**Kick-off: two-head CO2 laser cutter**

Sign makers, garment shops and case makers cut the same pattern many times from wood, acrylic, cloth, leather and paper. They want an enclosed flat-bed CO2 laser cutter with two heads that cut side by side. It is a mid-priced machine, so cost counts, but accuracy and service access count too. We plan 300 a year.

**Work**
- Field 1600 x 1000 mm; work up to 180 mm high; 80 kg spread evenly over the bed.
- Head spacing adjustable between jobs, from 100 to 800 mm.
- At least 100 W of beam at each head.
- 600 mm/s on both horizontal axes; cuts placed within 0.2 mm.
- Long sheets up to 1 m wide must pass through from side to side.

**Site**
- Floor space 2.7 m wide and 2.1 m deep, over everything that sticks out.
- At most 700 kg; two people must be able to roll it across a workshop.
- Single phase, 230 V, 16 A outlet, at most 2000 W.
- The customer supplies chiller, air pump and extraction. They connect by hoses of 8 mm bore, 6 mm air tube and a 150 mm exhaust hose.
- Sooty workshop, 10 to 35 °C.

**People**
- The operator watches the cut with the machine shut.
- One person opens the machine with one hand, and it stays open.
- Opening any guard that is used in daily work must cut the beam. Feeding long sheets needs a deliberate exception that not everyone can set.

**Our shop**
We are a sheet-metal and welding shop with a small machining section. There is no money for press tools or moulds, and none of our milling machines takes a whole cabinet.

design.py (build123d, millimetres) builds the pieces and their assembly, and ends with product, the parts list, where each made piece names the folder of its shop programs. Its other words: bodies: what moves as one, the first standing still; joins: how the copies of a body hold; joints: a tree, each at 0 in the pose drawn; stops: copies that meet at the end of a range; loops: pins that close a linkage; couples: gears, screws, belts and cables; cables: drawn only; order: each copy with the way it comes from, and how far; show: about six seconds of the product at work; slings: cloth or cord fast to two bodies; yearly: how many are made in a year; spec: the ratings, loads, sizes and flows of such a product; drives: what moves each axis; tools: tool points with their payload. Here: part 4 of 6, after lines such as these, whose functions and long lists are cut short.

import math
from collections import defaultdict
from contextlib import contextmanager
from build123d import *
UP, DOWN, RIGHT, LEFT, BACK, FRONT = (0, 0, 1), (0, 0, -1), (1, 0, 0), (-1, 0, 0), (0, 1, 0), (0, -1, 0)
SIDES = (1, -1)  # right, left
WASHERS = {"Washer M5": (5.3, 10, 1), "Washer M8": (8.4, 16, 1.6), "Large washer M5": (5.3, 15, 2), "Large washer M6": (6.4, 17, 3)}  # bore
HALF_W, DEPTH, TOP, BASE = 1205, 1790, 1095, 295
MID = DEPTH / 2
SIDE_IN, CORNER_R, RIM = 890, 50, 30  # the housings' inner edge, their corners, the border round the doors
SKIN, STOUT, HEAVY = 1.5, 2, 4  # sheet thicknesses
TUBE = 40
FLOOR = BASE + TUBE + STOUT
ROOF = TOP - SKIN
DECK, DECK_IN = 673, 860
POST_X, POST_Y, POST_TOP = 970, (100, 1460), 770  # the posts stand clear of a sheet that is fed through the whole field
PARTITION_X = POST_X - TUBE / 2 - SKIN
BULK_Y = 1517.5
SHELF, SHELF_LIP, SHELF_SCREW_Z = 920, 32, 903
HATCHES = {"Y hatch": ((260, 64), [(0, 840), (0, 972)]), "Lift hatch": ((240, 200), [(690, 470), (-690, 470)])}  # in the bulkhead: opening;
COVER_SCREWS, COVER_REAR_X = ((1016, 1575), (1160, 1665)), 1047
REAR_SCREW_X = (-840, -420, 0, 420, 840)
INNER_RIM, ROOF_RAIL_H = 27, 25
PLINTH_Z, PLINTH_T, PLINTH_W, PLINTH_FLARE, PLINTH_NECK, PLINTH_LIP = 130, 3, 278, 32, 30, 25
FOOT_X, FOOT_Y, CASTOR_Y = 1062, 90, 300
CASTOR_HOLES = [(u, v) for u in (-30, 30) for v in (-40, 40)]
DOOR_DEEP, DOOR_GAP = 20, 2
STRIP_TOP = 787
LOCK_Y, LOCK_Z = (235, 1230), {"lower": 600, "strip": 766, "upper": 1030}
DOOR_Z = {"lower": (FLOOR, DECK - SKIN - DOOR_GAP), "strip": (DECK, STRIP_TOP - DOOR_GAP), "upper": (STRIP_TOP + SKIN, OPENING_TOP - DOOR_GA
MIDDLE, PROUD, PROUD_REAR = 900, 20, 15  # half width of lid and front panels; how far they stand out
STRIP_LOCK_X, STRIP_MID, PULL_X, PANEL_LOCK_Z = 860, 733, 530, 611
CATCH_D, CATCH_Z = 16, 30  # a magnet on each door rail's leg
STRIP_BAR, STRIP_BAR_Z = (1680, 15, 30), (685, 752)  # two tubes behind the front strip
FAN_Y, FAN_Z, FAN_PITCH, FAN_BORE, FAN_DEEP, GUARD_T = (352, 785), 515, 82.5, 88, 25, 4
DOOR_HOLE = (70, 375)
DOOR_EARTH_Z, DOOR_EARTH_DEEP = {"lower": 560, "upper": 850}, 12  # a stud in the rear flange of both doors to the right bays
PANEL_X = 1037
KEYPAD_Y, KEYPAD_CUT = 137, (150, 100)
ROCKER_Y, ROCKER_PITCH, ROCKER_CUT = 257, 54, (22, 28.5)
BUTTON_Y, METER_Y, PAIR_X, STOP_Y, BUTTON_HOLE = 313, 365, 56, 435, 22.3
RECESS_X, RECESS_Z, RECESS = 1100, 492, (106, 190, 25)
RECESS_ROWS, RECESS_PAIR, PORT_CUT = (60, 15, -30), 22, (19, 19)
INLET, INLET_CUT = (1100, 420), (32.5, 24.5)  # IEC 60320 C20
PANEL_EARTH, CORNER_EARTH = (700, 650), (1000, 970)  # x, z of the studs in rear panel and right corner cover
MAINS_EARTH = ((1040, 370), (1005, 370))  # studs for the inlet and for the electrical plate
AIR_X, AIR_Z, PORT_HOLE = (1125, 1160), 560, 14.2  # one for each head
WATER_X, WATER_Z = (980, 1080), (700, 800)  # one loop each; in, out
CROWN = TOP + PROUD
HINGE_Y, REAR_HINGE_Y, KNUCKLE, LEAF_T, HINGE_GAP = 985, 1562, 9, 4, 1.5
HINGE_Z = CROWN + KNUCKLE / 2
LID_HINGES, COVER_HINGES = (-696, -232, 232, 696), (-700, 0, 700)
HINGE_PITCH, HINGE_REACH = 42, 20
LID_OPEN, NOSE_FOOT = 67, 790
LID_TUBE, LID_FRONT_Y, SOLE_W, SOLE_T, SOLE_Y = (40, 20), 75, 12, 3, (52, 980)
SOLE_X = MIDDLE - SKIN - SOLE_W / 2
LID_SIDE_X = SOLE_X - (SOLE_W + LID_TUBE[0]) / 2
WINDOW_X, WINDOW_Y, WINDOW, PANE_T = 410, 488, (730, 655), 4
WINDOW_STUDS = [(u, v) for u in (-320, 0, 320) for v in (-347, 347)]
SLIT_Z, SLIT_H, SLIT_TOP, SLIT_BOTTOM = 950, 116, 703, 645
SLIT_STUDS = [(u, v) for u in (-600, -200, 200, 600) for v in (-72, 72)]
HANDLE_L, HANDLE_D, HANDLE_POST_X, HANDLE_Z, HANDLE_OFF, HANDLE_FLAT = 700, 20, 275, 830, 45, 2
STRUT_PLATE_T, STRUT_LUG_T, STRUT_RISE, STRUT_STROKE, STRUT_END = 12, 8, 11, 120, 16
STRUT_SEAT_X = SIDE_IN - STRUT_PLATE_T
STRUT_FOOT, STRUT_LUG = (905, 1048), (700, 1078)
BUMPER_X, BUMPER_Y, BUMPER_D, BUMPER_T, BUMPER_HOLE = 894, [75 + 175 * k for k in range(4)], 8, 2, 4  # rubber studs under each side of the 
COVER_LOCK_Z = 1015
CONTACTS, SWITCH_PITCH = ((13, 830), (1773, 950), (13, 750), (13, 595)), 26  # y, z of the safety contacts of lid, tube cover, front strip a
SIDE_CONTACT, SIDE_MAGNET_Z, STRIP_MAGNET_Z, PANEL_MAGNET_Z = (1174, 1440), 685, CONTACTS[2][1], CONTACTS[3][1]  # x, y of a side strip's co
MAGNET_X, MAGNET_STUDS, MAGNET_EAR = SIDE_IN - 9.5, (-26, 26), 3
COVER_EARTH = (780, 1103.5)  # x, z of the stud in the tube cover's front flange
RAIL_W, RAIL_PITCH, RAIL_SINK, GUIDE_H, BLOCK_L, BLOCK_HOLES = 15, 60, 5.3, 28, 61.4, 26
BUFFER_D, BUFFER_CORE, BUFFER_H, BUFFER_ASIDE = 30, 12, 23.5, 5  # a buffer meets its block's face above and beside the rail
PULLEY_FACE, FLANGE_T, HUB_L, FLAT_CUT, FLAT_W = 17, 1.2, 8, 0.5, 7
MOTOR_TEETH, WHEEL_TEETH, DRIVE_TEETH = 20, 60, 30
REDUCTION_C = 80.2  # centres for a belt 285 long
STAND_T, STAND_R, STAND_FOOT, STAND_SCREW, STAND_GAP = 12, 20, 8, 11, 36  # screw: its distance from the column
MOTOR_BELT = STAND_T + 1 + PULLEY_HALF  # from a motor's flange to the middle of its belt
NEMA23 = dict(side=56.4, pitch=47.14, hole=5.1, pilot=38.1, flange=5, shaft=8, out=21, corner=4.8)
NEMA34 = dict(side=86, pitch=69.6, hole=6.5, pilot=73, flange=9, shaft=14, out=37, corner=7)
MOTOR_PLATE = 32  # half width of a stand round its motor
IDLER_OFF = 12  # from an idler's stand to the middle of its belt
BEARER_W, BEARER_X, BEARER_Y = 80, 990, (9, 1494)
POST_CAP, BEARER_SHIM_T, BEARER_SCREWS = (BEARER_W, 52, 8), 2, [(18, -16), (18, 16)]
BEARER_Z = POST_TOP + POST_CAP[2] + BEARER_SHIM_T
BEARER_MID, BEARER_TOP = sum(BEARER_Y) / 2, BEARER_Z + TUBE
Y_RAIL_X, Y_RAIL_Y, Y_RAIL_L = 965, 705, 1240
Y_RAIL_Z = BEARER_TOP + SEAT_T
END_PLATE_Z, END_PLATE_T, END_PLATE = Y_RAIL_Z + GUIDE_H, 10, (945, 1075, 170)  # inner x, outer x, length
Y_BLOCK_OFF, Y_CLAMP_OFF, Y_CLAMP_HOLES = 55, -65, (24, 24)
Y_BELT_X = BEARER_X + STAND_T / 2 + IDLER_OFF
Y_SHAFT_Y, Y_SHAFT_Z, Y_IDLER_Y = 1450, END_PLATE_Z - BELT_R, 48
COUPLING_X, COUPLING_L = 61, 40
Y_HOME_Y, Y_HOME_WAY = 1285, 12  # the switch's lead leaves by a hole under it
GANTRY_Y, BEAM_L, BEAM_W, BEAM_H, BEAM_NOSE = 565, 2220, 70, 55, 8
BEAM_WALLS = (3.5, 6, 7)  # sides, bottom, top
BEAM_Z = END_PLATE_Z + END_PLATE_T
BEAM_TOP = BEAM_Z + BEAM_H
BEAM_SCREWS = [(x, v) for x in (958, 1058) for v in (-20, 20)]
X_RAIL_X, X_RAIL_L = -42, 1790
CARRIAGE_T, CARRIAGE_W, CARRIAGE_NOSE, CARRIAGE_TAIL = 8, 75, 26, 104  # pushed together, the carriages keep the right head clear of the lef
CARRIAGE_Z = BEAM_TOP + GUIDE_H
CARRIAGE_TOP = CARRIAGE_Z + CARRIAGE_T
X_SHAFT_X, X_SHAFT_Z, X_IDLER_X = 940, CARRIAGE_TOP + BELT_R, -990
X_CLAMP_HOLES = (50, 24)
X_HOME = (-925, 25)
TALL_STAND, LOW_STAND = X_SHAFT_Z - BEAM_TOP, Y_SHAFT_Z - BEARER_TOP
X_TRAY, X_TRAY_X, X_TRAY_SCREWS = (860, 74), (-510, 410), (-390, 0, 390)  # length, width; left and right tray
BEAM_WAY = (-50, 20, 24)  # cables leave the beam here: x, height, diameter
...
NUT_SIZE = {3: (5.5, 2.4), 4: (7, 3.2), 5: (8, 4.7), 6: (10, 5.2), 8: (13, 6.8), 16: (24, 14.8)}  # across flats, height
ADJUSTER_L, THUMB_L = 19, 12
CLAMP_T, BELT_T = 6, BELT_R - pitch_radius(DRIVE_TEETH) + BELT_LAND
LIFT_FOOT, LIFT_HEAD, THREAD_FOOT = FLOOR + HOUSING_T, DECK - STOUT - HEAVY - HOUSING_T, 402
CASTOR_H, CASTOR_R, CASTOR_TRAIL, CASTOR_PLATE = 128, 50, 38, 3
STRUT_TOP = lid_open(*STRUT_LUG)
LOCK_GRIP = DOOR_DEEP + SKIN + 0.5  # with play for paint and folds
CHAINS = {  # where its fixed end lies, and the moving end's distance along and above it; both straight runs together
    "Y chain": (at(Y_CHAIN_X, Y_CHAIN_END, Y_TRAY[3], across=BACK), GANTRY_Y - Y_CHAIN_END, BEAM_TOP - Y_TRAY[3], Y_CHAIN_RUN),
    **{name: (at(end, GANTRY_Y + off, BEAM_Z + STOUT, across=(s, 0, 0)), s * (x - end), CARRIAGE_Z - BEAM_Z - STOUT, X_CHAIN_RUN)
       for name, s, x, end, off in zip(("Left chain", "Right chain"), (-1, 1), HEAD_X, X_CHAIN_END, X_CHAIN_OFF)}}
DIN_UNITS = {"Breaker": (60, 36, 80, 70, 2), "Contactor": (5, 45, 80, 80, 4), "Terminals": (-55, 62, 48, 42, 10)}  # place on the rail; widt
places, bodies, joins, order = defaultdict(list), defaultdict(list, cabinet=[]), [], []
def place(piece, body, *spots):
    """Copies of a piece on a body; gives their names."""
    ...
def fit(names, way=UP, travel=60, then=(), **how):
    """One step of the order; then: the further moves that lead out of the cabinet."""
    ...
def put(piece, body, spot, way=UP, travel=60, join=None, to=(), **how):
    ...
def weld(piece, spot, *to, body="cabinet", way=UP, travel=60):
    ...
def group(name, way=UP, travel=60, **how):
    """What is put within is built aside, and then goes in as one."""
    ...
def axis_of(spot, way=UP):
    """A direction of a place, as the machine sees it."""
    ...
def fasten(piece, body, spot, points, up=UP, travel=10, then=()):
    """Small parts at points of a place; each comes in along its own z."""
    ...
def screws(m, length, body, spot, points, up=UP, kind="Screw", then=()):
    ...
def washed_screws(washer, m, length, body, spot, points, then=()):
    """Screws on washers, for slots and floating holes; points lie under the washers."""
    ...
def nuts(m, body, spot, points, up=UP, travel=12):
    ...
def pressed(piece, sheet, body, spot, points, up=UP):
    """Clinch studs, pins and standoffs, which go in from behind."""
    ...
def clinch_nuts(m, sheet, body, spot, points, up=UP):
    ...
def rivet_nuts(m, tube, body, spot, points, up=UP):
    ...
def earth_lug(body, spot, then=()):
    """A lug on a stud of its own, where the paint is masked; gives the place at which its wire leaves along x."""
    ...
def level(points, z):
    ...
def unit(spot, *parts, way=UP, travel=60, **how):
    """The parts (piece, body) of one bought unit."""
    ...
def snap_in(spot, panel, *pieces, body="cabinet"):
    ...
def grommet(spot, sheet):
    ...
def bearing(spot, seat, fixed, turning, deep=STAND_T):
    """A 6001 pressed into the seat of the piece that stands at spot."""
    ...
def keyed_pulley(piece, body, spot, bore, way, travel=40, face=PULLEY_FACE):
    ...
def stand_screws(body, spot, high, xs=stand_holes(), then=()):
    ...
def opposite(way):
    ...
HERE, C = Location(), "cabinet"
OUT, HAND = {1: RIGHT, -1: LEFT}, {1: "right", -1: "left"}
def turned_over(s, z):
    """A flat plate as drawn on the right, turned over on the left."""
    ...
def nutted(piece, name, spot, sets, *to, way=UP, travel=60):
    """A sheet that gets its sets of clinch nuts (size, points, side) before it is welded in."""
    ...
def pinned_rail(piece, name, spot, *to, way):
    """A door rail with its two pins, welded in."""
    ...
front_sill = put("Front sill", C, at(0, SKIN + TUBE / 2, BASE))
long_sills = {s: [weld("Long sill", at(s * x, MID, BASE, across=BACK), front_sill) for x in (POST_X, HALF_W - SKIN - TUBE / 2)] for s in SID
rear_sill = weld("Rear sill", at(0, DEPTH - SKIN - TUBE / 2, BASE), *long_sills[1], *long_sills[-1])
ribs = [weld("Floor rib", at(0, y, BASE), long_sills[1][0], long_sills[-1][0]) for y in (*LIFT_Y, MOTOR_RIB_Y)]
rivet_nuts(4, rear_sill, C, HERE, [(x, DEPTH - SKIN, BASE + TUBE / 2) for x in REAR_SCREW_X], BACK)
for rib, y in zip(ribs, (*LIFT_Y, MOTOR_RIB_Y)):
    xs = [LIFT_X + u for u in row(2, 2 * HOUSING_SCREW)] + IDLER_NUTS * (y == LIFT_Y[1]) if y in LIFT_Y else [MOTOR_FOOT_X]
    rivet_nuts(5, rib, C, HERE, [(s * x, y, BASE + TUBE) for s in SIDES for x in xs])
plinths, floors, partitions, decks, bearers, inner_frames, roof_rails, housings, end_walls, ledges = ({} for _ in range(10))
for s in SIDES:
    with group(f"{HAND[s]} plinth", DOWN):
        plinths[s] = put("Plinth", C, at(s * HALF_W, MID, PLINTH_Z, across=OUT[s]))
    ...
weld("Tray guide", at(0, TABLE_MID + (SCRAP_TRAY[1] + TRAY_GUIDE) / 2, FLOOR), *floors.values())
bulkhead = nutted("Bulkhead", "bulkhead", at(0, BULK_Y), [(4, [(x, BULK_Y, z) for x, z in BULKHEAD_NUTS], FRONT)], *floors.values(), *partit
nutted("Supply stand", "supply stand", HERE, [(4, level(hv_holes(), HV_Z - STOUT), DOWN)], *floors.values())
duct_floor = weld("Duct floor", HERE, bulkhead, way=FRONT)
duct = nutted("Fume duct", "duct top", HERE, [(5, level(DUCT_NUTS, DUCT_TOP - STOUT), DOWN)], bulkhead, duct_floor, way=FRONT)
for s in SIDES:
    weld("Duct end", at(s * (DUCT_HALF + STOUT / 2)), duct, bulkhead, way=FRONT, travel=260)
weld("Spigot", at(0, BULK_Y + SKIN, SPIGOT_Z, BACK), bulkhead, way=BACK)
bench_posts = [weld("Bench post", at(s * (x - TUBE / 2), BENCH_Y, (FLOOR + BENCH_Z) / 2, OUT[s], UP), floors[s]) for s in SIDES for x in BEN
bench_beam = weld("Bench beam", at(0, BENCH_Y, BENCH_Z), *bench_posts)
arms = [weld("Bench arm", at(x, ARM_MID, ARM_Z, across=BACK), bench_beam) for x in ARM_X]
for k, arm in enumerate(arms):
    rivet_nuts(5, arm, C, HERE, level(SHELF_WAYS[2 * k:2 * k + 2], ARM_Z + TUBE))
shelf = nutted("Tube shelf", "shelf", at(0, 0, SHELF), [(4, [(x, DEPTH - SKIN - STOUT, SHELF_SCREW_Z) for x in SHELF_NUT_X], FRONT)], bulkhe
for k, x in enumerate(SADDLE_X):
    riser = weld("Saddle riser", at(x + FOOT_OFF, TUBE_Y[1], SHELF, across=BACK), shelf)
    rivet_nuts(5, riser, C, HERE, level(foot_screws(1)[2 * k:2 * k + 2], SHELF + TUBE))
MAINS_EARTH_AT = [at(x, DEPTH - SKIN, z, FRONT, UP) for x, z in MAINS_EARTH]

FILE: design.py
for s in SIDES:
    inner_frames[s] = weld("Inner frame", at(s * (SIDE_IN + SKIN / 2)), travel=780)
    roof_rails[s] = weld("Roof rail", at(s * (SIDE_IN + SKIN + TUBE / 2), (CORNER_R + BULK_Y) / 2, ROOF - ROOF_RAIL_H, across=BACK), inner_frames[s], bulkhead)
    weld("Strut plate", at(s * (SIDE_IN - STRUT_PLATE_T / 2), *STRUT_FOOT), inner_frames[s], way=OUT[-s])
    door_line = s * (HALF_W - DOOR_DEEP)
    rails = [pinned_rail("Side rail", f"{HAND[s]} low rail", at(door_line, MID, DECK, DOWN, (0, -s, 0)), way=OUT[s]),
             pinned_rail("Side rail", f"{HAND[s]} middle rail", at(door_line, MID, STRIP_TOP, UP, (0, s, 0)), way=OUT[s]),
             weld("Top rail", at(door_line, MID, ROOF, DOWN, (0, -s, 0)), way=OUT[s])]
    ledges[s] = {"lower": floors[s], "strip": rails[0], "upper": rails[1]}
    side_frame = weld("Side frame", at(s * (HALF_W - SKIN / 2), MID), plinths[s], long_sills[s][1], *rails, way=OUT[s])
    lap = nutted("Lap plate", f"{HAND[s]} lap plate", turned_over(s, ROOF - STOUT / 2), [(4, [(s * x, y, ROOF - STOUT) for x, y in COVER_SCREWS], DOWN)], inner_frames[s])
    housings[s] = weld(f"{HAND[s].title()} housing", at(SIDE_IN if s > 0 else -HALF_W), side_frame, inner_frames[s], roof_rails[s], front_sill, lap, rails[2], way=(0, -1, 1))
    if s > 0:
        with group("mains plate", BACK):
            end_walls[s] = put("Mains plate", C, at(0, DEPTH))
            pressed("Earth stud", end_walls[s], C, HERE, [(x, DEPTH, z) for x, z in MAINS_EARTH], FRONT)
    else:
        end_walls[s] = put("Water plate", C, at(0, DEPTH), BACK)
    joins.extend([end_walls[s], other, "weld"] for other in (side_frame, rear_sill, bench_beam))
RECESS_AT = upright(RECESS_X, SKIN + RECESS[2], RECESS_Z, FRONT)
recess = weld("Port recess", RECESS_AT, housings[1], way=BACK)
front_rails = [pinned_rail("Front rail", "low front rail", at(0, 0, BASE), front_sill, way=FRONT),
               pinned_rail("Front rail", "high front rail", at(0, 0, DECK, DOWN, LEFT), *housings.values(), way=FRONT)]
LID_BEAM_AT, COVER_BEAM_AT = (at(0, y, CROWN - SKIN - TUBE) for y in (HINGE_Y + BEAM_OFF, REAR_HINGE_Y - BEAM_OFF))
lid_beam, cover_beam = weld("Lid beam", LID_BEAM_AT, *inner_frames.values()), weld("Cover beam", COVER_BEAM_AT, *inner_frames.values(), bulkhead)
rivet_nuts(5, lid_beam, C, LID_BEAM_AT, LID_BEAM_NUTS)
rivet_nuts(4, lid_beam, C, LID_BEAM_AT, LIGHT_NUTS, BACK)
rivet_nuts(5, cover_beam, C, COVER_BEAM_AT, COVER_BEAM_NUTS)

# Door catches and safety contacts, while their screws are easy to reach
CATCH_AT = {**{(s, "lower"): at(s * (HALF_W - DOOR_DEEP), MID, DECK - CATCH_Z, OUT[s]) for s in SIDES},
            **{(s, "upper"): at(s * (HALF_W - DOOR_DEEP), MID, STRIP_TOP + CATCH_Z, OUT[s]) for s in SIDES}, (0, "front"): at(0, 0, DECK - CATCH_Z, FRONT)}
catches = {}
for (s, tier), spot in CATCH_AT.items():
    catches[s, tier] = put("Door catch", C, spot, axis_of(spot))
    screws(4, 8, C, spot, [(0, 0, -SKIN)], DOWN, "Button screw", [(0, 0, 30 if tier == "upper" else -40), [100 * c for c in axis_of(spot)]])
for (y, z), way_out in zip(CONTACTS, ([(0, 100, 0), (-200, 0, 0)], [(0, 100, 0)], [(0, 50, 0), (-200, 0, 0)], [(0, 50, 0), (-200, 0, 0)])):
    spot = upright(SIDE_IN, y, z, LEFT)
    put("Lid contact", C, spot, LEFT, 20)
    screws(3, 8, C, spot, [(0, v, -SKIN) for v in row(2, SWITCH_PITCH)], DOWN, "Button screw", way_out)
for s in SIDES:
    spot = at(s * SIDE_CONTACT[0], SIDE_CONTACT[1], DECK)
    put("Lid contact", C, spot, UP, 20, then=[(s * 100, 0, 0)])
    screws(3, 8, C, spot, [(0, v, -STOUT) for v in row(2, SWITCH_PITCH)], DOWN, "Button screw", [(0, 0, -60), (s * 100, 0, 0)])

# Bearers: each is welded, milled and painted by itself, then brought in by the upper door, levelled on its shims and set parallel to the other
for s in SIDES:
    for y in POST_Y:
        put("Bearer shim", C, at(s * BEARER_X, y, BEARER_Z - BEARER_SHIM_T, across=OUT[s]), then=[(s * 300, 0, 0)])
    with group(f"{HAND[s]} bearer", then=[(0, 22, 0), (s * 300, 0, 0)]):
        bearers[s] = put("Bearer", C, at(s * BEARER_X, BEARER_MID, BEARER_Z, across=BACK))
        weld("Rail seat", at(s * Y_RAIL_X, Y_RAIL_Y, BEARER_TOP, across=(0, s, 0)), bearers[s])
        if s > 0:
            y_tray = nutted("Y chain tray", "Y tray", at(BEARER_X + BEARER_W / 2, Y_TRAY[0], Y_TRAY[3]),
                            [(3, [(Y_CHAIN_X + u, Y_CHAIN_END, Y_TRAY[3] - STOUT) for u in row(2, 2 * CHAIN_SCREW)], DOWN)], bearers[s])
        rivet_nuts(5, bearers[s], C, HERE, [(s * BEARER_X, y, BEARER_TOP) for y in BEARER_NUTS])
    washed_screws("Large washer M6", 6, 16, C, HERE, level(bearer_screws(s), BEARER_Z + 3), [(0, 0, 2 * TUBE), (s * 300, 0, 0)])

for s in SIDES:
    for e in SIDES:
        spot = at(s * FOOT_X, MID - e * (MID - CASTOR_Y), PLINTH_Z, across=OUT[-e])
        fit(place("Castor fork", C, spot) + place("Castor wheel", C, spot * at(0, -CASTOR_TRAIL, CASTOR_R - CASTOR_H, RIGHT)), DOWN, 20)
        screws(8, 16, C, spot, level(CASTOR_HOLES, -CASTOR_PLATE), DOWN)
        spot = at(s * FOOT_X, MID - e * (MID - FOOT_Y))
        with group(f"{HAND[s]} {'front' if e > 0 else 'rear'} foot", DOWN, 40):
            unit(spot, ("Foot stud", C), ("Foot base", C))
            nuts(16, C, spot, [(0, 0, PLINTH_Z - NUT_SIZE[16][1])], travel=55)
for x, y in DECK_HOLES:
    grommet(at(x, y, DECK - STOUT / 2), decks[1])
grommet(at(-DECK_HOLES[3][0], DECK_HOLES[3][1], DECK - STOUT / 2), decks[-1])
grommet(at(*DECK_HOLES[0], Y_TRAY[3] - STOUT / 2), y_tray)
grommet(at(PARTITION_X + SKIN / 2, *PARTITION_HOLE, LEFT), partitions[1])
for x, y in SHELF_HOLES:
    grommet(at(x, y, SHELF - STOUT / 2), shelf)

# Lift
lift_posts = {}
for s in SIDES:
    for y, end in zip(LIFT_Y, ("front", "rear")):
        body = f"{HAND[s]} {end} screw"
        low, high, nut_at = at(s * LIFT_X, y, FLOOR), at(s * LIFT_X, y, LIFT_HEAD + HOUSING_T, DOWN, BACK), at(s * LIFT_X, y, NUT_Z, across=OUT[s])
        with group(f"{body} post", OUT[-s], 160):
            screw, nut = place("Lead screw", body, at(s * LIFT_X, y, LIFT_FOOT, across=OUT[-s])) + place("Lead nut", "table", nut_at)
            fit([screw, nut])
            with group(f"{body} bracket", UP, 160):
                bracket = put("Lift bracket", "table", nut_at)
                clinch_nuts(6, bracket, "table", HERE, [(s * (TABLE_HALF - TUBE / 2), y + v, TABLE_Z - HEAVY) for v in row(2, 2 * TABLE_SCREW)], DOWN)
            screws(5, 12, "table", nut_at, [(0, v, HEAVY) for v in row(2, 2 * NUT_SCREW)])
            wheel = keyed_pulley("Lift pulley", body, at(s * LIFT_X, y, LIFT_BELT_Z[s < 0], (0, 0, -s), OUT[-s]), 14, DOWN, 65)
            for spot, way in ((low, DOWN), (high, UP)):
                with group(f"{body} {'foot' if way == DOWN else 'head'}", way, 15):
                    inner = bearing(spot, put("Lift bearing housing", C, spot), C, body, HOUSING_T)
                joins.append([inner, screw, "press"])
        put("Lift shim", C, high * Pos(0, 0, -HEAVY), OUT[-s])
        for spot, length, aside in ((low, 30, [(0, (TABLE_MID - y) / 4, 0), (0, 0, TRAY_GUIDE)]), (high, 25, [])):
            washed_screws("Large washer M5", 5, length, C, spot, [(u, 0, HOUSING_T) for u in row(2, 2 * HOUSING_SCREW)], [*aside, (-s * 300, 0, 0)])
        lift_posts[body] = (s, y, screw, nut, wheel)
LIFT_MOTOR_AT = at(0, LIFT_MOTOR_Y, LIFT_MOTOR_Z, DOWN)
with group("lift drive"):
    put("Lift motor bracket", C, at(0, LIFT_MOTOR_Y, FLOOR))
    lift_motor = unit(LIFT_MOTOR_AT, ("Lift motor", C), ("Lift motor shaft", "lift rotor"))
    screws(6, 20, C, LIFT_MOTOR_AT, level(square(NEMA34["pitch"]), -NEMA34["flange"]), DOWN)
    nuts(6, C, LIFT_MOTOR_AT, level(square(NEMA34["pitch"]), HEAVY))
    lift_pinion = keyed_pulley("Lift motor pulley", "lift rotor", at(0, LIFT_MOTOR_Y, sum(LIFT_BELT_Z) / 2), 14, DOWN, face=2 * PULLEY_FACE)
screws(5, 20, C, HERE, [(s * MOTOR_FOOT_X, MOTOR_RIB_Y, FLOOR + HEAVY) for s in SIDES])
lift_idlers = {}
for s, spacer, length in ((1, "Long spacer", 60), (-1, "Short spacer", 45)):
    spot, axle = at(s * LIFT_IDLER_X, LIFT_Y[1], FLOOR, across=OUT[s]), at(s * LIFT_IDLER_X, LIFT_Y[1], LIFT_BELT_Z[s < 0])
    with group(f"{HAND[s]} lift idler"):
        put("Idler plate", C, spot)
        put(spacer, C, spot * Pos(0, 0, IDLER_PLATE_T))
        lift_idlers[s] = unit(axle, ("Back idler wheel", f"{HAND[s]} lift idler"), ("Back idler core", C))[0]
        washed_screws("Washer M8", 8, length, C, axle, [(0, 0, LIFT_IDLER_HALF)])
    washed_screws("Large washer M5", 5, 30, C, spot, [(u, 0, IDLER_PLATE_T) for u in IDLER_SCREWS])
lift_belts = {s: put("Lift belt", C, Pos(0, LIFT_MOTOR_Y) * turned_over(s, LIFT_BELT_Z[s < 0]), in_place="wound") for s in SIDES}
for z, end in zip(LIFT_SWITCH_Z, ("lower", "upper")):
    spot = at(LIFT_SWITCH_X, LIFT_Y[1], z, LEFT)
    with group(f"{end} lift switch", RIGHT, 45):
        put("Home sensor", C, spot)
        fasten("Sensor nut", C, spot, [(0, 0, LIFT_SWITCH_X - PARTITION_X - SKIN)], DOWN, 12)
    fasten("Sensor nut", C, spot, [(0, 0, LIFT_SWITCH_X - PARTITION_X)], UP, 30, [(0, -80, 0), (-300, 0, 0)])
for s in SIDES:
    put("Scrap tray", C, at(s * (SCRAP_TRAY[0] + TRAY_PLAY / 2) / 2, TABLE_MID, FLOOR), FRONT, TABLE_MID + SCRAP_TRAY[1] / 2, "rests", [floors[s]])

# Table
with group("table frame", path=[[0, 0, 200], [0, -1300, 0]]):
    middle_bar = put("Table bar", "table", at(0, TABLE_MID, TABLE_Z))
    table_sides = [weld("Table side", at(s * (TABLE_HALF - TUBE / 2), TABLE_MID, TABLE_Z, across=BACK), middle_bar, body="table") for s in SIDES]
    end_bars = [weld("Table bar", at(0, y, TABLE_Z), *table_sides, body="table") for y in TABLE_Y[::2]]
    cross_bars = (end_bars[0], middle_bar, end_bars[1])
    racks = [weld("Blade rack", at(0, y, TABLE_Z + TUBE), bar, body="table") for y, bar in zip(TABLE_Y, cross_bars)]
    for k in (0, 1):
        middle, knee = (TABLE_Y[k] + TABLE_Y[k + 1]) / 2, TABLE_Z + HOPPER_KNEE
        for s, bar, side in zip(SIDES, cross_bars[k:], table_sides):
            weld("Hopper", at(0, middle - s * BAY_HALF[1], knee, across=OUT[s]), bar, body="table", travel=170)
            weld("Hopper end", at(s * BAY_HALF[0], middle, knee, across=(0, s, 0)), side, body="table", travel=170)
    for s, side, bar in zip(SIDES, table_sides, end_bars):
        weld("Side rim", at(s * (TABLE_HALF + STOUT / 2), TABLE_MID, RIM_Z[0], across=BACK), side, body="table")
        weld("End rim", at(0, TABLE_MID - s * (TABLE_L + STOUT) / 2, RIM_Z[0]), bar, body="table")
washed_screws("Large washer M6", 6, 16, "table", HERE, [(s * (TABLE_HALF - TUBE / 2), y + v, TABLE_Z + 2) for s in SIDES for y in LIFT_Y for v in row(2, 2 * TABLE_SCREW)], [(0, 0, TUBE)])


def guide(piece, length, body, spot, side, blocks, then=()):  # then: the blocks' further way out, from past the rail's end
    """A rail, its blocks (body, place along it), which slide on from -x, and a buffer at each end, toward the side +1 or -1 of its y."""
    put(piece, body, spot)
    screws(4, 16, body, spot, [(x, 0, RAIL_W - RAIL_SINK) for x in rail_holes(length)], then=[(0, 0, 10), (-spot.position.X / 3, 0, 0)])
    names = [put("Guide block", rider, spot * at(x, across=OUT[-e]), axis_of(spot, LEFT), length / 2 + x + BLOCK_L / 2 + 6, then=then) for (rider, x), e in zip(blocks, SIDES)]
    ends = buffer_holes(length, side)
    buffers = [unit(spot * Pos(x, y), ("Buffer", body), ("Buffer sleeve", body), travel=GUIDE_H)[0] for x, y in ends]
    screws(6, 30, body, spot, level(ends, BUFFER_H), kind="Button screw")
    return names, buffers


def motor_drive(axis, body, spot):
    """A 57 mm motor with its pulley, bolted through the slots of its stand."""
    with group(f"{axis} motor", axis_of(spot, DOWN), 40):
        parts = unit(spot, (f"{axis} motor", body), (f"{axis} motor shaft", f"{axis} rotor"))
        pinion = keyed_pulley("Motor pulley", f"{axis} rotor", spot * at(0, 0, MOTOR_BELT, DOWN), NEMA23["shaft"], axis_of(spot))
    screws(5, 25, body, spot, level(square(NEMA23["pitch"]), -NEMA23["flange"]), DOWN)
    fasten("Washer M5", body, spot, level(square(NEMA23["pitch"]), STAND_T))
    nuts(5, body, spot, level(square(NEMA23["pitch"]), STAND_T + WASHERS["Washer M5"][2]))
    return parts, pinion


def idler(piece, body, name, spot, high, side, then=()):
    """A stand at spot, with its idler on the side +1 or -1 of its z."""
    face = STAND_T / 2 * (1 + side)
    axle = spot * at(0, 0, face + side * IDLER_OFF, (0, 0, side))
    with group(f"{name} stand", then=then):
        put(piece, body, spot)
        wheel = unit(axle, ("Idler wheel", name), ("Idler core", body), way=axis_of(axle))[0]
        screws(8, 50, body, axle, [(0, 0, IDLER_OFF)])
        fasten("Washer M8", body, axle, [(0, 0, -IDLER_OFF - STAND_T)], DOWN, 16)
        fasten("Axle nut", body, axle, [(0, 0, -IDLER_OFF - STAND_T - WASHERS["Washer M8"][2])], DOWN, 16)
    stand_screws(body, spot, high, then=[(0, 0, 50), *then])
    screws(4, 20, body, spot, [(4 + 20, 0, STAND_T / 2)], RIGHT)
    return wheel


def home_sensor(body, x, y, seat, target):
    put("Home sensor", body, at(x, y, target - SENSOR_GAP), UP, 16)
    fasten("Sensor nut", body, HERE, [(x, y, seat)], UP, target - seat)


y_guides = {s: guide("Y rail", Y_RAIL_L, C, at(s * Y_RAIL_X, Y_RAIL_Y, Y_RAIL_Z, across=BACK), s, [("gantry", GANTRY_Y - Y_RAIL_Y + e * Y_BLOCK_OFF) for e in SIDES],
                   [(0, 0, 30), (0, 40, 0), (s * 300, 0, 0)]) for s in SIDES}
put("Sensor grommet", C, at(BEARER_X, Y_HOME_Y, BEARER_Z + 1.5), DOWN, 8, "snap", [bearers[1]])
home_sensor(C, BEARER_X, Y_HOME_Y, BEARER_TOP, END_PLATE_Z)
centre_stands = {s: upright(s * (STAND_GAP / 2 + STAND_T), Y_SHAFT_Y, Y_SHAFT_Z, OUT[-s]) for s in SIDES}
with group("Y drive"):
    centre_shaft = put("Centre shaft", "Y shaft", at(0, Y_SHAFT_Y, Y_SHAFT_Z, RIGHT, UP))
    y_wheel = keyed_pulley("Y wheel", "Y shaft", at(WHEEL_OFF, Y_SHAFT_Y, Y_SHAFT_Z, RIGHT, UP), 14, RIGHT, 85)
    for s, piece in ((-1, "Y motor stand"), (1, "Tall stand")):
        with group(f"{HAND[s]} centre stand", OUT[s], 50):
            inner = bearing(centre_stands[s], put(piece, C, centre_stands[s]), C, "Y shaft")
        joins.append([inner, centre_shaft, "press"])
        if s < 0:
            Y_MOTOR_AT = centre_stands[s] * Pos(0, REDUCTION_C)
            y_motor, y_pinion = motor_drive("Y", C, Y_MOTOR_AT)
            y_reduction = put("Reduction belt", C, at(WHEEL_OFF, Y_SHAFT_Y, Y_SHAFT_Z, RIGHT, UP), in_place="wound")
stand_screws(C, centre_stands[1], TALL_STAND)
stand_screws(C, centre_stands[-1], TALL_STAND, stand_holes(MOTOR_PLATE))
y_pulleys, y_idlers = {}, {}
for s in SIDES:
    coupling = put("Coupling", "Y shaft", at(s * COUPLING_X, Y_SHAFT_Y, Y_SHAFT_Z, OUT[s], FRONT), OUT[s], 25, "clamp", [centre_shaft])
    spot = upright(s * (BEARER_X - STAND_T / 2), Y_SHAFT_Y, Y_SHAFT_Z, OUT[s])
    with group(f"{HAND[s]} half shaft", OUT[s], 25, then=[(0, 0, 30), (s * 1200, 0, 0)]):
        inner = bearing(spot, put("Low stand", C, spot), C, "Y shaft")
        put("Half shaft", "Y shaft", at(s * (COUPLING_X + 0.5), Y_SHAFT_Y, Y_SHAFT_Z, OUT[s], UP), OUT[-s], 50, "press", [inner])
        y_pulleys[s] = keyed_pulley("Y pulley", "Y shaft", at(s * Y_BELT_X, Y_SHAFT_Y, Y_SHAFT_Z, OUT[s], UP), 12, OUT[s])
    joins.append([coupling, f"Half shaft-{len(places['Half shaft'])}", "clamp"])
    stand_screws(C, spot, LOW_STAND)
    y_idlers[s] = idler("Y idler stand", C, f"{HAND[s]} Y idler", upright(s * BEARER_X - STAND_T / 2, Y_IDLER_Y, Y_SHAFT_Z, RIGHT), LOW_STAND, s, [(0, 150, 0), (s * 400, 0, 0)])

# Gantry
G, BEAM_AT = "gantry", at(0, GANTRY_Y, BEAM_Z)
end_plates = {s: at(s * Y_RAIL_X, GANTRY_Y, END_PLATE_Z, across=OUT[s]) for s in SIDES}
with group("gantry beam", path=[[0, 0, 5], [2400, 0, 0]]):
    beam = put("Gantry beam", G, BEAM_AT)
    put("Beam grommet", G, BEAM_AT * at(BEAM_WAY[0], (BEAM_W - BEAM_WALLS[0]) / 2, BEAM_WAY[1], BACK), BACK, 8, "snap", [beam])
    for s in SIDES:
        put("End plate", G, end_plates[s], DOWN)
        screws(5, 12, G, end_plates[s], [(x - Y_RAIL_X, v, 5.5) for x, v in BEAM_SCREWS], DOWN)
    x_blocks, x_buffers = guide("X rail", X_RAIL_L, G, at(X_RAIL_X, GANTRY_Y, BEAM_TOP), -1, [("right head", HEAD_X[1] - X_RAIL_X), ("left head", HEAD_X[0] - X_RAIL_X)])
    home_sensor(G, X_HOME[0], GANTRY_Y + X_HOME[1], BEAM_TOP, CARRIAGE_Z)
    x_idler = idler("X idler stand", G, "X idler", upright(X_IDLER_X, GANTRY_Y + X_IDLER_Y + STAND_T / 2, X_SHAFT_Z, FRONT), TALL_STAND, 1)
    rivet_nuts(4, beam, G, BEAM_AT, TRAY_NUTS, BACK)
    for s, x, end, off in zip((-1, 1), X_TRAY_X, X_CHAIN_END, X_CHAIN_OFF):
        with group(f"{HAND[s]} X tray", BACK):
            x_tray = put("X chain tray", G, BEAM_AT * Pos(x, BEAM_W / 2))
            clinch_nuts(3, x_tray, G, BEAM_AT, [(end, off + v, 0) for v in row(2, 2 * CHAIN_SCREW)], DOWN)
    screws(4, 12, G, BEAM_AT * Pos(0, STOUT), TRAY_NUTS, BACK, "Button screw")
    put("Chain plate", G, at(0, GANTRY_Y, BEAM_TOP))
    screws(5, 12, G, BEAM_AT, level(CHAIN_PLATE_SCREWS, BEAM_H + HEAVY))
for s in SIDES:
    screws(4, 14, G, end_plates[s], [(u, e * Y_BLOCK_OFF + v, END_PLATE_T) for e in SIDES for u, v in square(BLOCK_HOLES)])
y_belts, y_clamps = {}, {}
for s in SIDES:
    y_belts[s] = put("Y belt", C, upright(s * Y_BELT_X, Y_IDLER_Y, Y_SHAFT_Z, RIGHT), in_place="wound")
    spot = at(s * Y_BELT_X, GANTRY_Y + Y_CLAMP_OFF, END_PLATE_Z, DOWN, BACK)
    y_clamps[s] = put("Y belt clamp", G, spot, path=[[0, 0, -3], [s * 80, 0, 0]])
    screws(4, 16, G, spot, level(square(*Y_CLAMP_HOLES), -END_PLATE_T), DOWN)
x_stands = {e: upright(X_SHAFT_X, GANTRY_Y + e * (STAND_GAP / 2 + STAND_T), X_SHAFT_Z, (0, -e, 0)) for e in SIDES}
with group("X drive", path=[[0, 0, 10], [0, -200, 0]]):
    x_shaft = put("X shaft", "X shaft", at(X_SHAFT_X, GANTRY_Y, X_SHAFT_Z, BACK, UP))
    x_pulley = keyed_pulley("X pulley", "X shaft", at(X_SHAFT_X, GANTRY_Y, X_SHAFT_Z, FRONT, UP), 14, FRONT, 45)
    for e, piece in ((1, "X motor stand"), (-1, "Tall stand")):
        with group(f"X {'rear' if e > 0 else 'front'} stand", (0, e, 0), 50):
            inner = bearing(x_stands[e], put(piece, G, x_stands[e]), G, "X shaft")
        joins.append([inner, x_shaft, "press"])
    x_wheel = keyed_pulley("X wheel", "X shaft", at(X_SHAFT_X, GANTRY_Y + X_WHEEL_OFF, X_SHAFT_Z, BACK, UP), 12, BACK)
    X_MOTOR_AT = at(X_SHAFT_X + REDUCTION_C, GANTRY_Y + STAND_GAP / 2, X_SHAFT_Z, BACK, DOWN)
    x_motor, x_pinion = motor_drive("X", G, X_MOTOR_AT)
    x_reduction = put("Reduction belt", G, upright(X_SHAFT_X, GANTRY_Y + X_WHEEL_OFF, X_SHAFT_Z, FRONT), in_place="wound")
stand_screws(G, x_stands[1], TALL_STAND, X_STAND_FEET, [(0, 100, 0), (-300, 0, 0)])
stand_screws(G, x_stands[-1], TALL_STAND, then=[(0, -100, 0), (-300, 0, 0)])


def mirror_cell(name, body, spot):
    """Two springs press the plate on to three screws, which tilt it."""
    with group(f"{name} mirror cell", axis_of(spot), 20):
        put("Mirror plate", body, spot)
        put("Mirror", body, spot, axis_of(spot), 12)
        put("Mirror cap", body, spot, axis_of(spot), 8)
        fasten("Adjuster nut", body, spot, level(ADJUSTERS, CELL_BACK))
        fasten("Adjuster", body, spot, level(ADJUSTERS, ADJUSTER_L - CELL_SEAT), travel=16)
    fasten("Mirror spring", body, spot, level(CELL_SPRINGS, CELL_BACK))
    screws(3, 25, body, spot, level(CELL_SPRINGS, CELL_BACK + SPRING_FITTED))


HEADS, carriages, nozzles, elbows, probes = ("left head", "right head"), [], [], [], {}
for body, x, line in zip(HEADS, HEAD_X, BEAM_LINE):
    spot = at(x, HEAD_Y, CARRIAGE_Z)
    with group(body, path=[[0, 0, 2], [0, -200, 0]]):
        carriages.append(put("Carriage", body, spot))
        if body == "right head":
            put("Head riser", body, at(x, HEAD_Y, CARRIAGE_TOP))
        put("Mirror block", body, at(x, HEAD_Y, line))
        screws(4, 16 if body == "left head" else 60, body, spot, level(BLOCK_SCREWS, 0), DOWN)
        mirror_cell(body, body, at(x, HEAD_Y, line, (1, 0, 1), BACK))
        put("Lens sleeve", body, spot, DOWN, 10)
        with group(f"{body} lens", DOWN, 30):
            put("Lens holder", body, at(x, HEAD_Y, LENS_Z))
            put("Lens", body, at(x, HEAD_Y, LENS_Z), UP, 16)
            put("Lens spacer", body, at(x, HEAD_Y, LENS_Z + SPACER_Z), UP, 14)
            put("Lens tube", body, at(x, HEAD_Y, LENS_Z + SPACER_Z + SPACER_H), UP, 10)
            nozzles.append(put("Nozzle", body, at(x, HEAD_Y, LENS_Z + HOLDER_FOOT), DOWN, 10))
            elbows.append(at(x + HOLDER_PROFILE[2][0], HEAD_Y, LENS_Z + HOLDER_PORT, RIGHT, (0, 5, 6)))
            put("Air elbow", body, elbows[-1], RIGHT, 6)
            clamp_at = at(x, HEAD_Y, PROBE_CLAMP_Z)
            put("Probe clamp", body, clamp_at, UP, 60)
            probes[body] = unit(at(x + PROBE[0], HEAD_Y + PROBE[1], PROBE_Z), ("Probe", body), ("Probe plunger", f"{body} plunger"), travel=95)
            put("Pointer", body, at(x + POINTER[0], HEAD_Y + POINTER[1], POINTER_Z), UP, 25)
            for (u, v), d, way in PROBE_CLAMP_SCREWS:
                fasten("Set screw with thread lock", body, clamp_at, [tuple(Vector(u, v, PROBE_CLAMP_T / 2) + Vector(way) * (d / 2 + 5))], way, 7)
        fasten("Thumb screw", body, spot, [(0, -LENS_TUBE_D / 2 - THUMB_L, -SLEEVE_LOCK)], FRONT)
    screws(4, 8, body, spot, [(u, HEAD_OFF + v, CARRIAGE_T - 4.5) for u, v in square(BLOCK_HOLES)])
x_belt = put("X belt", G, upright(X_IDLER_X, GANTRY_Y, X_SHAFT_Z, FRONT), in_place="wound")
x_clamps = [put("X belt clamp", body, at(x, GANTRY_Y, CARRIAGE_TOP), path=[[0, 0, 3], [0, 100, 0]]) for body, x in zip(HEADS, HEAD_X)]
screws(4, 12, "left head", at(HEAD_X[0], GANTRY_Y, CARRIAGE_TOP), level(square(*X_CLAMP_HOLES), CLAMP_T))
fasten("Thumb screw", "right head", at(HEAD_X[1], GANTRY_Y, CARRIAGE_TOP), level(square(*X_CLAMP_HOLES), CLAMP_T), travel=13)
put("Mirror shim", C, at(0, 0, SHELF), path=[[0, 0, 2], [0, 300, 0]])
for piece, body, rear, points, length, how in (("Gantry mirror base", G, False, SHELF_SCREWS, 20, {"path": [[0, 0, 2], [0, -200, 0], [600, 0, 0]]}),
                                               ("Rear mirror base", C, True, BASE_SCREWS, 30, {"path": [[0, 0, 2], [0, 300, 0]]})):
    with group(piece.lower(), **how):
        put(piece, body, at(0, 0, BEAM_TOP + HEAVY * rear))
        for k, post in enumerate(("Low mirror post", "High mirror post")):
            with group(f"{piece.lower()} post {k + 1}"):
                put(post, body, mirror_place(k, rear))
                mirror_cell(f"{piece.lower()} {k + 1}", body, mirror_place(k, rear))
        screws(4, 12, body, HERE, level(post_screws(rear), BEAM_TOP + MIRROR_BASE_T - BASE_SEAT), DOWN)
    washed_screws("Washer M5", 5, length, body, HERE, level(points, BEAM_TOP + MIRROR_BASE_T))

chains = []
CHAIN_ENDS = dict(zip(CHAINS, [(C, G), *[(G, head) for head in HEADS]]))
for piece, (fixed, moving) in CHAIN_ENDS.items():
    (spot, reach, high, _), aside = CHAINS[piece], (300, 0, 0) if fixed == C else (0, 100, 0)
    chains.append([put(piece, fixed, spot, in_place="threaded"), fixed, moving])
    screws(3, 6, fixed, spot, [(0, v, 2) for v in row(2, 2 * CHAIN_SCREW)], UP, "Button screw", [(0, 0, 45), aside])
    screws(3, 6, moving, spot, [(reach, v, high - 2) for v in row(2, 2 * CHAIN_SCREW)], DOWN, "Button screw", [(0, 0, -25), aside])

PLATE_AT = upright(PLATE_X, 0, 0, RIGHT)
with group("electrical plate", RIGHT, 300):
    plate = put("Electrical plate", C, at(PLATE_X))
    board_at = PLATE_AT * Pos(*BOARD_AT)
    clinch_nuts(4, plate, C, PLATE_AT, level(PLATE_NUTS, -STOUT), DOWN)
    pressed("Standoff", plate, C, board_at, level(square(*BOARD_HOLES), -STOUT))
    pressed("Earth stud", plate, C, PLATE_AT, [(*EARTH_STUD, -STOUT)])
    grommet(at(PLATE_X - STOUT / 2, *PARTITION_HOLE, RIGHT), plate)
    for name, (y, z, *_) in UNITS.items():
        put(name, C, PLATE_AT * Pos(y, z), RIGHT)
        screws(4, 8, C, PLATE_AT, level(unit_holes(name), 2), kind="Button screw")
    din_rail = put("DIN rail", C, PLATE_AT * Pos(*DIN_RAIL[:2]), RIGHT)
    for name, (u, *_) in DIN_UNITS.items():
        put(name, C, PLATE_AT * Pos(DIN_RAIL[0] + u, DIN_RAIL[1]), RIGHT, 20, "snap", [din_rail])
    screws(4, 8, C, PLATE_AT, level(rail_screws(), 1), kind="Button screw")
    put("Wire duct", C, PLATE_AT * Pos(*WIRE_DUCT[:2]), RIGHT)
    screws(4, 8, C, PLATE_AT, level(duct_screws(), 1.5), kind="Button screw")
    put("Interlock board", C, board_at * Pos(0, 0, STANDOFF_H), RIGHT)
    screws(3, 6, C, board_at, level(square(*BOARD_HOLES), STANDOFF_H + BOARD[2]), kind="Button screw")
    earths = {"plate": earth_lug(C, PLATE_AT * Pos(*EARTH_STUD))}
earths["inlet"], earths["cabinet"] = (earth_lug(C, spot, [(0, -60, 0)]) for spot in MAINS_EARTH_AT)
screws(5, 16, C, PLATE_AT, [(y, z, 0) for y in POST_Y for z in PLATE_SCREW_Z])
for name, (_, middles) in HATCHES.items():
    for x, z in middles:
        spot = upright(x, BULK_Y + SKIN, z, BACK)
        put(name, C, spot, BACK, 20, then=[(0, 40, 0), (0, 0, -10), (300, 0, 0), (0, 0, -150)] if SPIGOT_Z < z < SHELF else ())
        screws(4, 8, C, spot, level(hatch_screws(name), SKIN), kind="Button screw")
for x, y in HV_AT:
    put("HV supply", C, at(x, y, HV_Z), path=[[0, 0, 5], [0, 300, 0]])
screws(4, 8, C, HERE, level(hv_holes(), HV_Z + 2), kind="Button screw")
put("Supply hood", C, HERE, BACK, 300)
screws(4, 8, C, HERE, [(x, BULK_Y + 2 * SKIN, z) for x, z in HOOD_SCREWS], BACK, "Button screw")
snap_in(at(PANEL_X, KEYPAD_Y, TOP), housings[1], "Keypad case", "Keypad keys")
joins.append(["Keypad keys-1", "Keypad case-1", "glue"])
for u in row(4, ROCKER_PITCH):
    snap_in(at(PANEL_X + u, ROCKER_Y, TOP), housings[1], "Rocker case", "Rocker")

for s in SIDES:
    snap_in(at(PANEL_X + s * PAIR_X, METER_Y, TOP), housings[1], "Meter")
BUTTONS = {("Key switch body", "Switch key"): (PANEL_X - PAIR_X, BUTTON_Y), ("Start body", "Button head"): (PANEL_X + PAIR_X, BUTTON_Y), ("Stop body", "Stop head"): (PANEL_X, STOP_Y)}
for pieces, (x, y) in BUTTONS.items():
    unit(at(x, y, TOP), *[(piece, C) for piece in pieces], travel=50)
fasten("Button nut", C, HERE, level(BUTTONS.values(), ROOF), DOWN, 48)
for v, port in zip(RECESS_ROWS, ("USB port", "USB port", "Network port")):
    snap_in(RECESS_AT * Pos(RECESS_PAIR, v, SKIN), recess, "Mains rocker case", "Mains rocker")
    snap_in(RECESS_AT * Pos(-RECESS_PAIR, v, SKIN), recess, port)
snap_in(upright(INLET[0], DEPTH, INLET[1], BACK), end_walls[1], "Mains inlet")
BARBS = [("Air port", x, AIR_Z) for x in AIR_X] + [(piece, -x, z) for x in WATER_X for piece, z in zip(("Bulkhead barb", "Flow switch"), WATER_Z)]
for piece, x, z in BARBS:
    put(piece, C, at(x, DEPTH, z, BACK), BACK, 62)
    fasten("Barb nut", C, HERE, [(x, DEPTH - SKIN, z)], FRONT, 60, [(-x / 2, 0, 0)])
LIGHT_AT = LID_BEAM_AT * at(0, TUBE / 2, LIGHT_Z, BACK)
put("Work light", C, LIGHT_AT, BACK, 20)
screws(4, 12, C, LIGHT_AT, [(s * LIGHT_X, 0, 2) for s in SIDES], kind="Button screw")

# Laser tubes: the rear one is turned so that its outlet hose clears the cover
LASER_AT = [at(LASER_X, y, z, RIGHT, lean) for y, z, lean in zip(TUBE_Y, BEAM_LINE, (UP, (0, -0.4, 1)))]
RODS = row(2, 2 * SADDLE_SCREW)
for k, (y, z) in enumerate(zip(TUBE_Y, BEAM_LINE)):
    side, seat = -SIDES[k], SHELF + TUBE * k
    saddles = [upright(x + side * (FOOT_OFF + FOOT_HOLE), y, z, RIGHT) for x in SADDLE_X]
    for n, (x, spot) in enumerate(zip(SADDLE_X, saddles)):
        foot_at = at(x + side * FOOT_OFF, y, seat, across=OUT[side])
        with group(f"tube {k + 1} mount {n + 1}"):
            put("Saddle foot", C, foot_at)
            fasten("Saddle rod with thread lock", C, foot_at, [(FOOT_HOLE, v, ROD_L) for v in RODS])
            nuts(5, C, spot, [(u, -SADDLE_EAR - NUT_SIZE[5][1], 0) for u in RODS], BACK, ROD_L)
            put("Tube saddle", C, spot * Rot(0, 0, 180), UP, ROD_L)
            nuts(5, C, spot, [(u, -SADDLE_GAP, 0) for u in RODS], BACK, ROD_L)
    washed_screws("Washer M5", 5, 25, C, HERE, level(foot_screws(k), seat + SADDLE_FOOT[2]))
    with group(f"laser tube {k + 1}", UP, 200):
        tube = put("Laser tube", C, LASER_AT[k])
        liners = [put("Liner", C, spot, join="clamp", to=[tube], in_place="wound") for spot in saddles]
        put("Anode boot", C, LASER_AT[k] * Pos(0, 0, LASER_L), RIGHT, BOOT_L + 5, "clamp", [tube])
    for spot, liner in zip(saddles, liners):
        put("Tube saddle", C, spot, join="clamp", to=[liner])
        fasten("Saddle nut", C, spot, [(u, SADDLE_EAR, 0) for u in RODS], BACK, 25)

# Blades
blades = place("Blade", "table", *[at(x, TABLE_MID, BED - BLADE_H, across=BACK) for x in row(BLADE_COUNT, BLADE_PITCH)])
fit(blades, UP, 25)
joins.extend([blade, rack, "rests"] for blade in blades for rack in racks)


@contextmanager
def hang_door(piece, face, out, locks, ledge, reach, cam=BACK, catch=None):
    """A door is stood on its pins, tipped upright on to its catch, and locked; face is the middle of its lower edge, locks are in its own axes, reach is the way to its cams."""
    spot = upright(*face, opposite(out))
    tip = {"at": list(face), "axis": list(Vector(UP).cross(Vector(out))), "angle": round(math.degrees(math.atan((LOCK_GRIP + 1) / locks[0][1])), 1)}
    barrels = [spot * at(u, v, 0, DOWN, cam if cam == BACK else (math.copysign(1, u), 0, 0)) for u, v in locks]
    with group(piece.lower(), **({"turn": tip} if cam == BACK else {}), path=[[0, 0, 12], [60 * c for c in out]]):
        pan = put(piece, C, spot)
        fit(place("Lock barrel", C, *barrels), out, 25)
        fasten("Lock nut", C, spot, level(locks, SKIN), travel=24)
        yield spot, pan
    joins.append([pan, ledge, "rests"])
    if catch:
        joins.append([pan, catch, "magnet"])
    for barrel in barrels:
        unlock = {"at": list(barrel.position), "axis": list(Vector(axis_of(barrel, RIGHT)).cross(Vector(DOWN))), "angle": 90}
        put("Lock cam", C, barrel, opposite(out), 7, then=reach(barrel.position), **({} if cam == BACK else {"turn": unlock}))


def magnet(body, spot):
    put("Lid magnet", body, spot, axis_of(spot), 20)
    fasten("Flange nut", body, spot, [(0, v, MAGNET_EAR) for v in MAGNET_STUDS])


def earth_stud(name, sheet, spot):
    """A stud through a sheet from its outside at spot, with a lug on its inside."""
    pressed("Earth stud", sheet, C, spot, [(0, 0, 0)])
    earths[name] = earth_lug(C, spot * Pos(0, 0, SKIN))


def hang_side_door(s, tier, piece, reach):
    low = DOOR_Z[tier][0]
    with hang_door(piece, (s * HALF_W, MID, low), OUT[s], [(s * (MID - y), LOCK_Z[tier] - low) for y in LOCK_Y], ledges[s][tier], reach, catch=catches.get((s, tier))) as (spot, pan):
        if s > 0 and tier in DOOR_EARTH_Z:
            earth_stud(tier, pan, spot * at(*door_earth(tier), RIGHT, BACK))
        if tier == "strip":
            pressed("Clinch stud", pan, C, spot, level(strip_studs(s), 0))
            magnet(C, at(s * (HALF_W - SKIN), SIDE_CONTACT[1], SIDE_MAGNET_Z, OUT[-s], UP))
        if piece == "Electrics door":
            grommet(spot * Pos(MID - DOOR_HOLE[0], DOOR_HOLE[1] - low, SKIN / 2), pan)
            for y in FAN_Y:
                fan_at = spot * Pos(MID - y, FAN_Z - low)
                unit(fan_at * Pos(0, 0, SKIN), ("Fan frame", C), ("Fan rotor", C), way=LEFT)
                put("Fan guard", C, fan_at * Pos(0, 0, -GUARD_T), RIGHT)
                screws(4, 35, C, fan_at, level(square(FAN_PITCH), -GUARD_T), DOWN, "Button screw")
                nuts(4, C, fan_at, level(square(FAN_PITCH), SKIN + FAN_DEEP))


for s in SIDES:
    hang_side_door(s, "lower", "Electrics door" if s > 0 else "Left lower door", lambda lock: [(-s * 30, 0, -10), (0, 1650 - lock.Y, 0), (-s * 500, 0, 0)])
    hang_side_door(s, "strip", f"{HAND[s].title()} feed strip", lambda lock: [(0, 0, 75), (s * 200, 0, 0)])
with hang_door("Front panel", (0, -PROUD, BASE + SKIN), FRONT, [(s * PULL_X, PANEL_LOCK_Z - BASE - SKIN) for s in SIDES], front_rails[0], lambda lock: [(0, 30, 0), (0, 0, 300)],
               catch=catches[0, "front"]) as (spot, pan):
    pressed("Clinch stud", pan, C, HERE, [(MAGNET_X, -PROUD, PANEL_MAGNET_Z + v) for v in MAGNET_STUDS], BACK)
    magnet(C, upright(MAGNET_X, SKIN - PROUD, PANEL_MAGNET_Z, BACK))
with hang_door("Front strip", (0, -PROUD, DECK), FRONT, [(s * STRIP_LOCK_X, STRIP_MID - DECK) for s in SIDES], front_rails[1], lambda lock: [(-lock.X / 10, 0, 0)], RIGHT) as (spot, pan):
    pressed("Clinch stud", pan, C, HERE, [(MAGNET_X, -PROUD, STRIP_MAGNET_Z + v) for v in MAGNET_STUDS], BACK)
    for z in STRIP_BAR_Z:
        weld("Strip bar", at(0, SKIN - PROUD + STRIP_BAR[1] / 2, z), pan, way=BACK)
    magnet(C, upright(MAGNET_X, SKIN - PROUD, STRIP_MAGNET_Z, BACK))
    for s in SIDES:
        snap_in(upright(s * PULL_X, -PROUD, STRIP_MID, FRONT), pan, "Pull")

# Screwed panels
with group("rear panel", BACK):
    earth_stud("rear panel", put("Rear panel", C, at(0, DEPTH)), at(PANEL_EARTH[0], DEPTH, PANEL_EARTH[1], FRONT, UP))
for length, z in ((12, BASE + TUBE / 2), (8, SHELF_SCREW_Z)):
    screws(4, length, C, HERE, [(x, DEPTH, z) for x in REAR_SCREW_X], BACK, "Button screw")
with group("right corner cover", (0, 1, 1)):
    earth_stud("corner cover", put("Right corner cover", C, at(SIDE_IN)), at(CORNER_EARTH[0], DEPTH, CORNER_EARTH[1], FRONT, UP))
put("Left corner cover", C, at(-SIDE_IN), (0, 1, 1))
for s in SIDES:
    screws(4, 8, C, HERE, [(s * x, y, TOP) for x, y in COVER_SCREWS], UP, "Button screw")
    screws(4, 8, C, HERE, [(s * COVER_REAR_X, DEPTH, SHELF_SCREW_Z)], BACK, "Button screw")
put("Top panel", C, at(0, (HINGE_Y + REAR_HINGE_Y) / 2, CROWN, DOWN))

# Tube cover, upper doors and lid
COVER_LOCK_AT = {s: at(s * STRIP_LOCK_X, DEPTH + PROUD_REAR, COVER_LOCK_Z, BACK, OUT[s]) for s in SIDES}
COVER = "tube cover"
with group("tube cover"):
    cover = put("Tube cover", COVER, HERE)
    stud_at = at(COVER_EARTH[0], REAR_HINGE_Y + HINGE_GAP, COVER_EARTH[1], BACK)
    clinch_nuts(5, cover, COVER, HERE, [(x, REAR_HINGE_Y + HINGE_REACH, CROWN - SKIN) for x in hinge_holes(COVER_HINGES)], DOWN)
    pressed("Earth stud", cover, COVER, stud_at, [(0, 0, 0)])
    pressed("Clinch stud", cover, COVER, HERE, [(MAGNET_X, DEPTH + PROUD_REAR, CONTACTS[1][1] + v) for v in MAGNET_STUDS], FRONT)
    cover_cheeks = [weld("Cover cheek", at(s * (MIDDLE - SKIN / 2)), cover, body=COVER, way=OUT[s]) for s in SIDES]
    earths[COVER] = earth_lug(COVER, stud_at * Pos(0, 0, SKIN))
    magnet(COVER, upright(MAGNET_X, DEPTH + PROUD_REAR - SKIN, CONTACTS[1][1], FRONT))
    cover_locks = {s: unit(spot, ("Lock case", COVER), ("Lock plug", f"{HAND[s]} cover lock"), way=BACK, travel=25) for s, spot in COVER_LOCK_AT.items()}
    fasten("Lock nut", COVER, HERE, [(s * STRIP_LOCK_X, DEPTH + PROUD_REAR - SKIN, COVER_LOCK_Z) for s in SIDES], FRONT, 24)
    cover_hinges = [unit(at(x, REAR_HINGE_Y, CROWN, across=LEFT), ("Fixed leaf", C), ("Moving leaf", COVER)) for x in COVER_HINGES]
    screws(5, 10, COVER, HERE, [(x, REAR_HINGE_Y + HINGE_REACH, CROWN + LEAF_T) for x in hinge_holes(COVER_HINGES)], kind="Sunk screw")
screws(5, 16, C, HERE, [(x, REAR_HINGE_Y - HINGE_REACH, CROWN + LEAF_T) for x in hinge_holes(COVER_HINGES)], kind="Sunk screw")
for s, spot in COVER_LOCK_AT.items():
    unlock = {"at": list(spot.position), "axis": [0, s, 0], "angle": 90}
    put("Lock cam", f"{HAND[s]} cover lock", spot, FRONT, 32, turn=unlock, then=[(s * 90, 0, 0), (0, -190, 0), (s * 400, 0, 0)])
    hang_side_door(s, "upper", f"{HAND[s].title()} upper door", lambda lock: [(0, 0, -20), (-s * 600, 0, 0)])
LID = Pos(0, HINGE_Y, HINGE_Z) * Rot(-LID_OPEN, 0, 0) * Pos(0, -HINGE_Y, -HINGE_Z)
LID_IN, NOSE_IN, FRAME_Z = axis_of(LID, DOWN), axis_of(LID, BACK), CROWN - SKIN - LID_TUBE[1]
with group("lid", UP, 100):
    skin = put("Lid skin", "lid", LID)
    pane_studs = [(s * WINDOW_X + u, WINDOW_Y + v) for s in SIDES for u, v in WINDOW_STUDS]
    pressed("Clinch stud", skin, "lid", LID, level(pane_studs, CROWN), DOWN)
    pressed("Clinch stud", skin, "lid", LID, [(u, -PROUD, SLIT_Z + v) for u, v in SLIT_STUDS] + [(MAGNET_X, -PROUD, CONTACTS[0][1] + v) for v in MAGNET_STUDS], BACK)
    bars = [weld(piece, LID * at(0, y, FRAME_Z), skin, body="lid", way=LID_IN) for piece, y in (("Lid front bar", LID_FRONT_Y), ("Lid hinge bar", LID_REAR_Y))]
    lid_ribs = {s: weld("Lid rib", LID * at(s * LID_SIDE_X, (LID_FRONT_Y + LID_REAR_Y) / 2, FRAME_Z, across=BACK), skin, *bars, body="lid", way=LID_IN) for s in (0, *SIDES)}
    lid_cheeks = [weld("Lid cheek", LID * at(s * (MIDDLE - SKIN / 2)), skin, body="lid", way=OUT[s]) for s in SIDES]
    bumpers = {}
    for s, cheek in zip(SIDES, lid_cheeks):
        sole = weld("Lid sole", LID * at(s * SOLE_X, sum(SOLE_Y) / 2, TOP + BUMPER_T + SOLE_T / 2, (0, 0, s), BACK), cheek, lid_ribs[s], body="lid", way=LID_IN)
        bumpers[s] = [put("Lid bumper", "lid", LID * at(s * BUMPER_X, y, TOP), LID_IN, 10, "snap", [sole]) for y in BUMPER_Y]
    weld("Handle backing", LID * at(0, SKIN - PROUD, HANDLE_Z, BACK), skin, body="lid", way=NOSE_IN)
    for s in SIDES:
        weld("Strut lug", LID * at(s * (STRUT_SEAT_X + STRUT_LUG_T / 2), *STRUT_LUG), lid_ribs[s], body="lid", way=LID_IN)
        put("Top window", "lid", LID * at(s * WINDOW_X, WINDOW_Y, CROWN - SKIN - PANE_T), LID_IN)
    fasten("Flange nut", "lid", LID, level(pane_studs, CROWN - SKIN - PANE_T), DOWN)
    put("Slit window", "lid", LID * at(0, SKIN - PROUD, SLIT_Z, BACK), NOSE_IN, 20)
    fasten("Flange nut", "lid", LID, [(u, SKIN + PANE_T - PROUD, SLIT_Z + v) for u, v in SLIT_STUDS], BACK)
    magnet("lid", LID * upright(MAGNET_X, SKIN - PROUD, CONTACTS[0][1], BACK))
    fasten("Handle post", "lid", LID, [(s * HANDLE_POST_X, -PROUD, HANDLE_Z) for s in SIDES], FRONT)
    put("Handle bar", "lid", LID * at(0, -PROUD - HANDLE_OFF, HANDLE_Z, RIGHT, BACK), opposite(NOSE_IN))
    screws(6, 50, "lid", LID, [(s * HANDLE_POST_X, SKIN + HEAVY - PROUD, HANDLE_Z) for s in SIDES], BACK)
    for x in LID_HINGES:
        fit(place("Fixed leaf", C, at(x, HINGE_Y, CROWN)) + place("Moving leaf", "lid", LID * at(x, HINGE_Y, CROWN)), opposite(LID_IN))
    leaf_holes = [(x, HINGE_Y - HINGE_REACH) for x in hinge_holes(LID_HINGES)]
    screws(5, 16, "lid", LID, level(leaf_holes, CROWN + LEAF_T), kind="Sunk screw")
    nuts(5, "lid", LID, level(leaf_holes, CROWN - SKIN - 2), DOWN, 25)
screws(5, 16, C, HERE, [(x, HINGE_Y + HINGE_REACH, CROWN + LEAF_T) for x in hinge_holes(LID_HINGES)], kind="Sunk screw")
STRUT_WAY, struts = tuple((Vector(0, *STRUT_FOOT) - Vector(0, *STRUT_TOP)).normalized()), {}
for s in SIDES:
    spot = at(s * (STRUT_SEAT_X - STRUT_RISE), *STRUT_TOP, STRUT_WAY, OUT[s])
    struts[s] = place("Strut tube", f"{HAND[s]} strut tube", spot) + place("Strut rod", f"{HAND[s]} strut rod", spot)
    fit(struts[s] + place("Ball stud", "lid", at(s * STRUT_SEAT_X, *STRUT_TOP, OUT[-s])) + place("Ball stud", C, at(s * STRUT_SEAT_X, *STRUT_FOOT, OUT[-s])), OUT[-s], 10)


# ---------------------------------------------------------------- joints and drives

def hinge(name, on, point, axis, moves=None, **more):
    return {"name": name, "type": "hinge", "on": on, "moves": moves or name, "at": list(point), "axis": list(axis), **more}


def slide(name, on, moves, point, axis, limits, **more):
    return {"name": name, "type": "slide", "on": on, "moves": moves, "at": list(point), "axis": list(axis), "range": list(limits), **more}


def belted(follows, drive, between, band, **more):
    return {"follows": follows, "drive": drive, "between": between, "belt": band, **more}


MM_PER_DEGREE = DRIVE_TEETH * 3 / 360
Y_RANGE = [Y_RAIL_Y + e * ((Y_RAIL_L - BLOCK_L) / 2 - Y_BLOCK_OFF) - GANTRY_Y for e in (-1, 1)]  # 1000 and overtravel, from buffer to buffer
X_RANGE = [X_RAIL_X + e * (X_RAIL_L - BLOCK_L) / 2 - x for e, x in zip((-1, 1), HEAD_X)]  # 1600 and overtravel
# The right head rides on the rail, and only the belt ties it to the left one; what is added to their spacing comes off the right end of X
SPACING = (CARRIAGE_W + HEAD_X[0] - HEAD_X[1], X_RANGE[1])
COVER_OPEN = 181.8
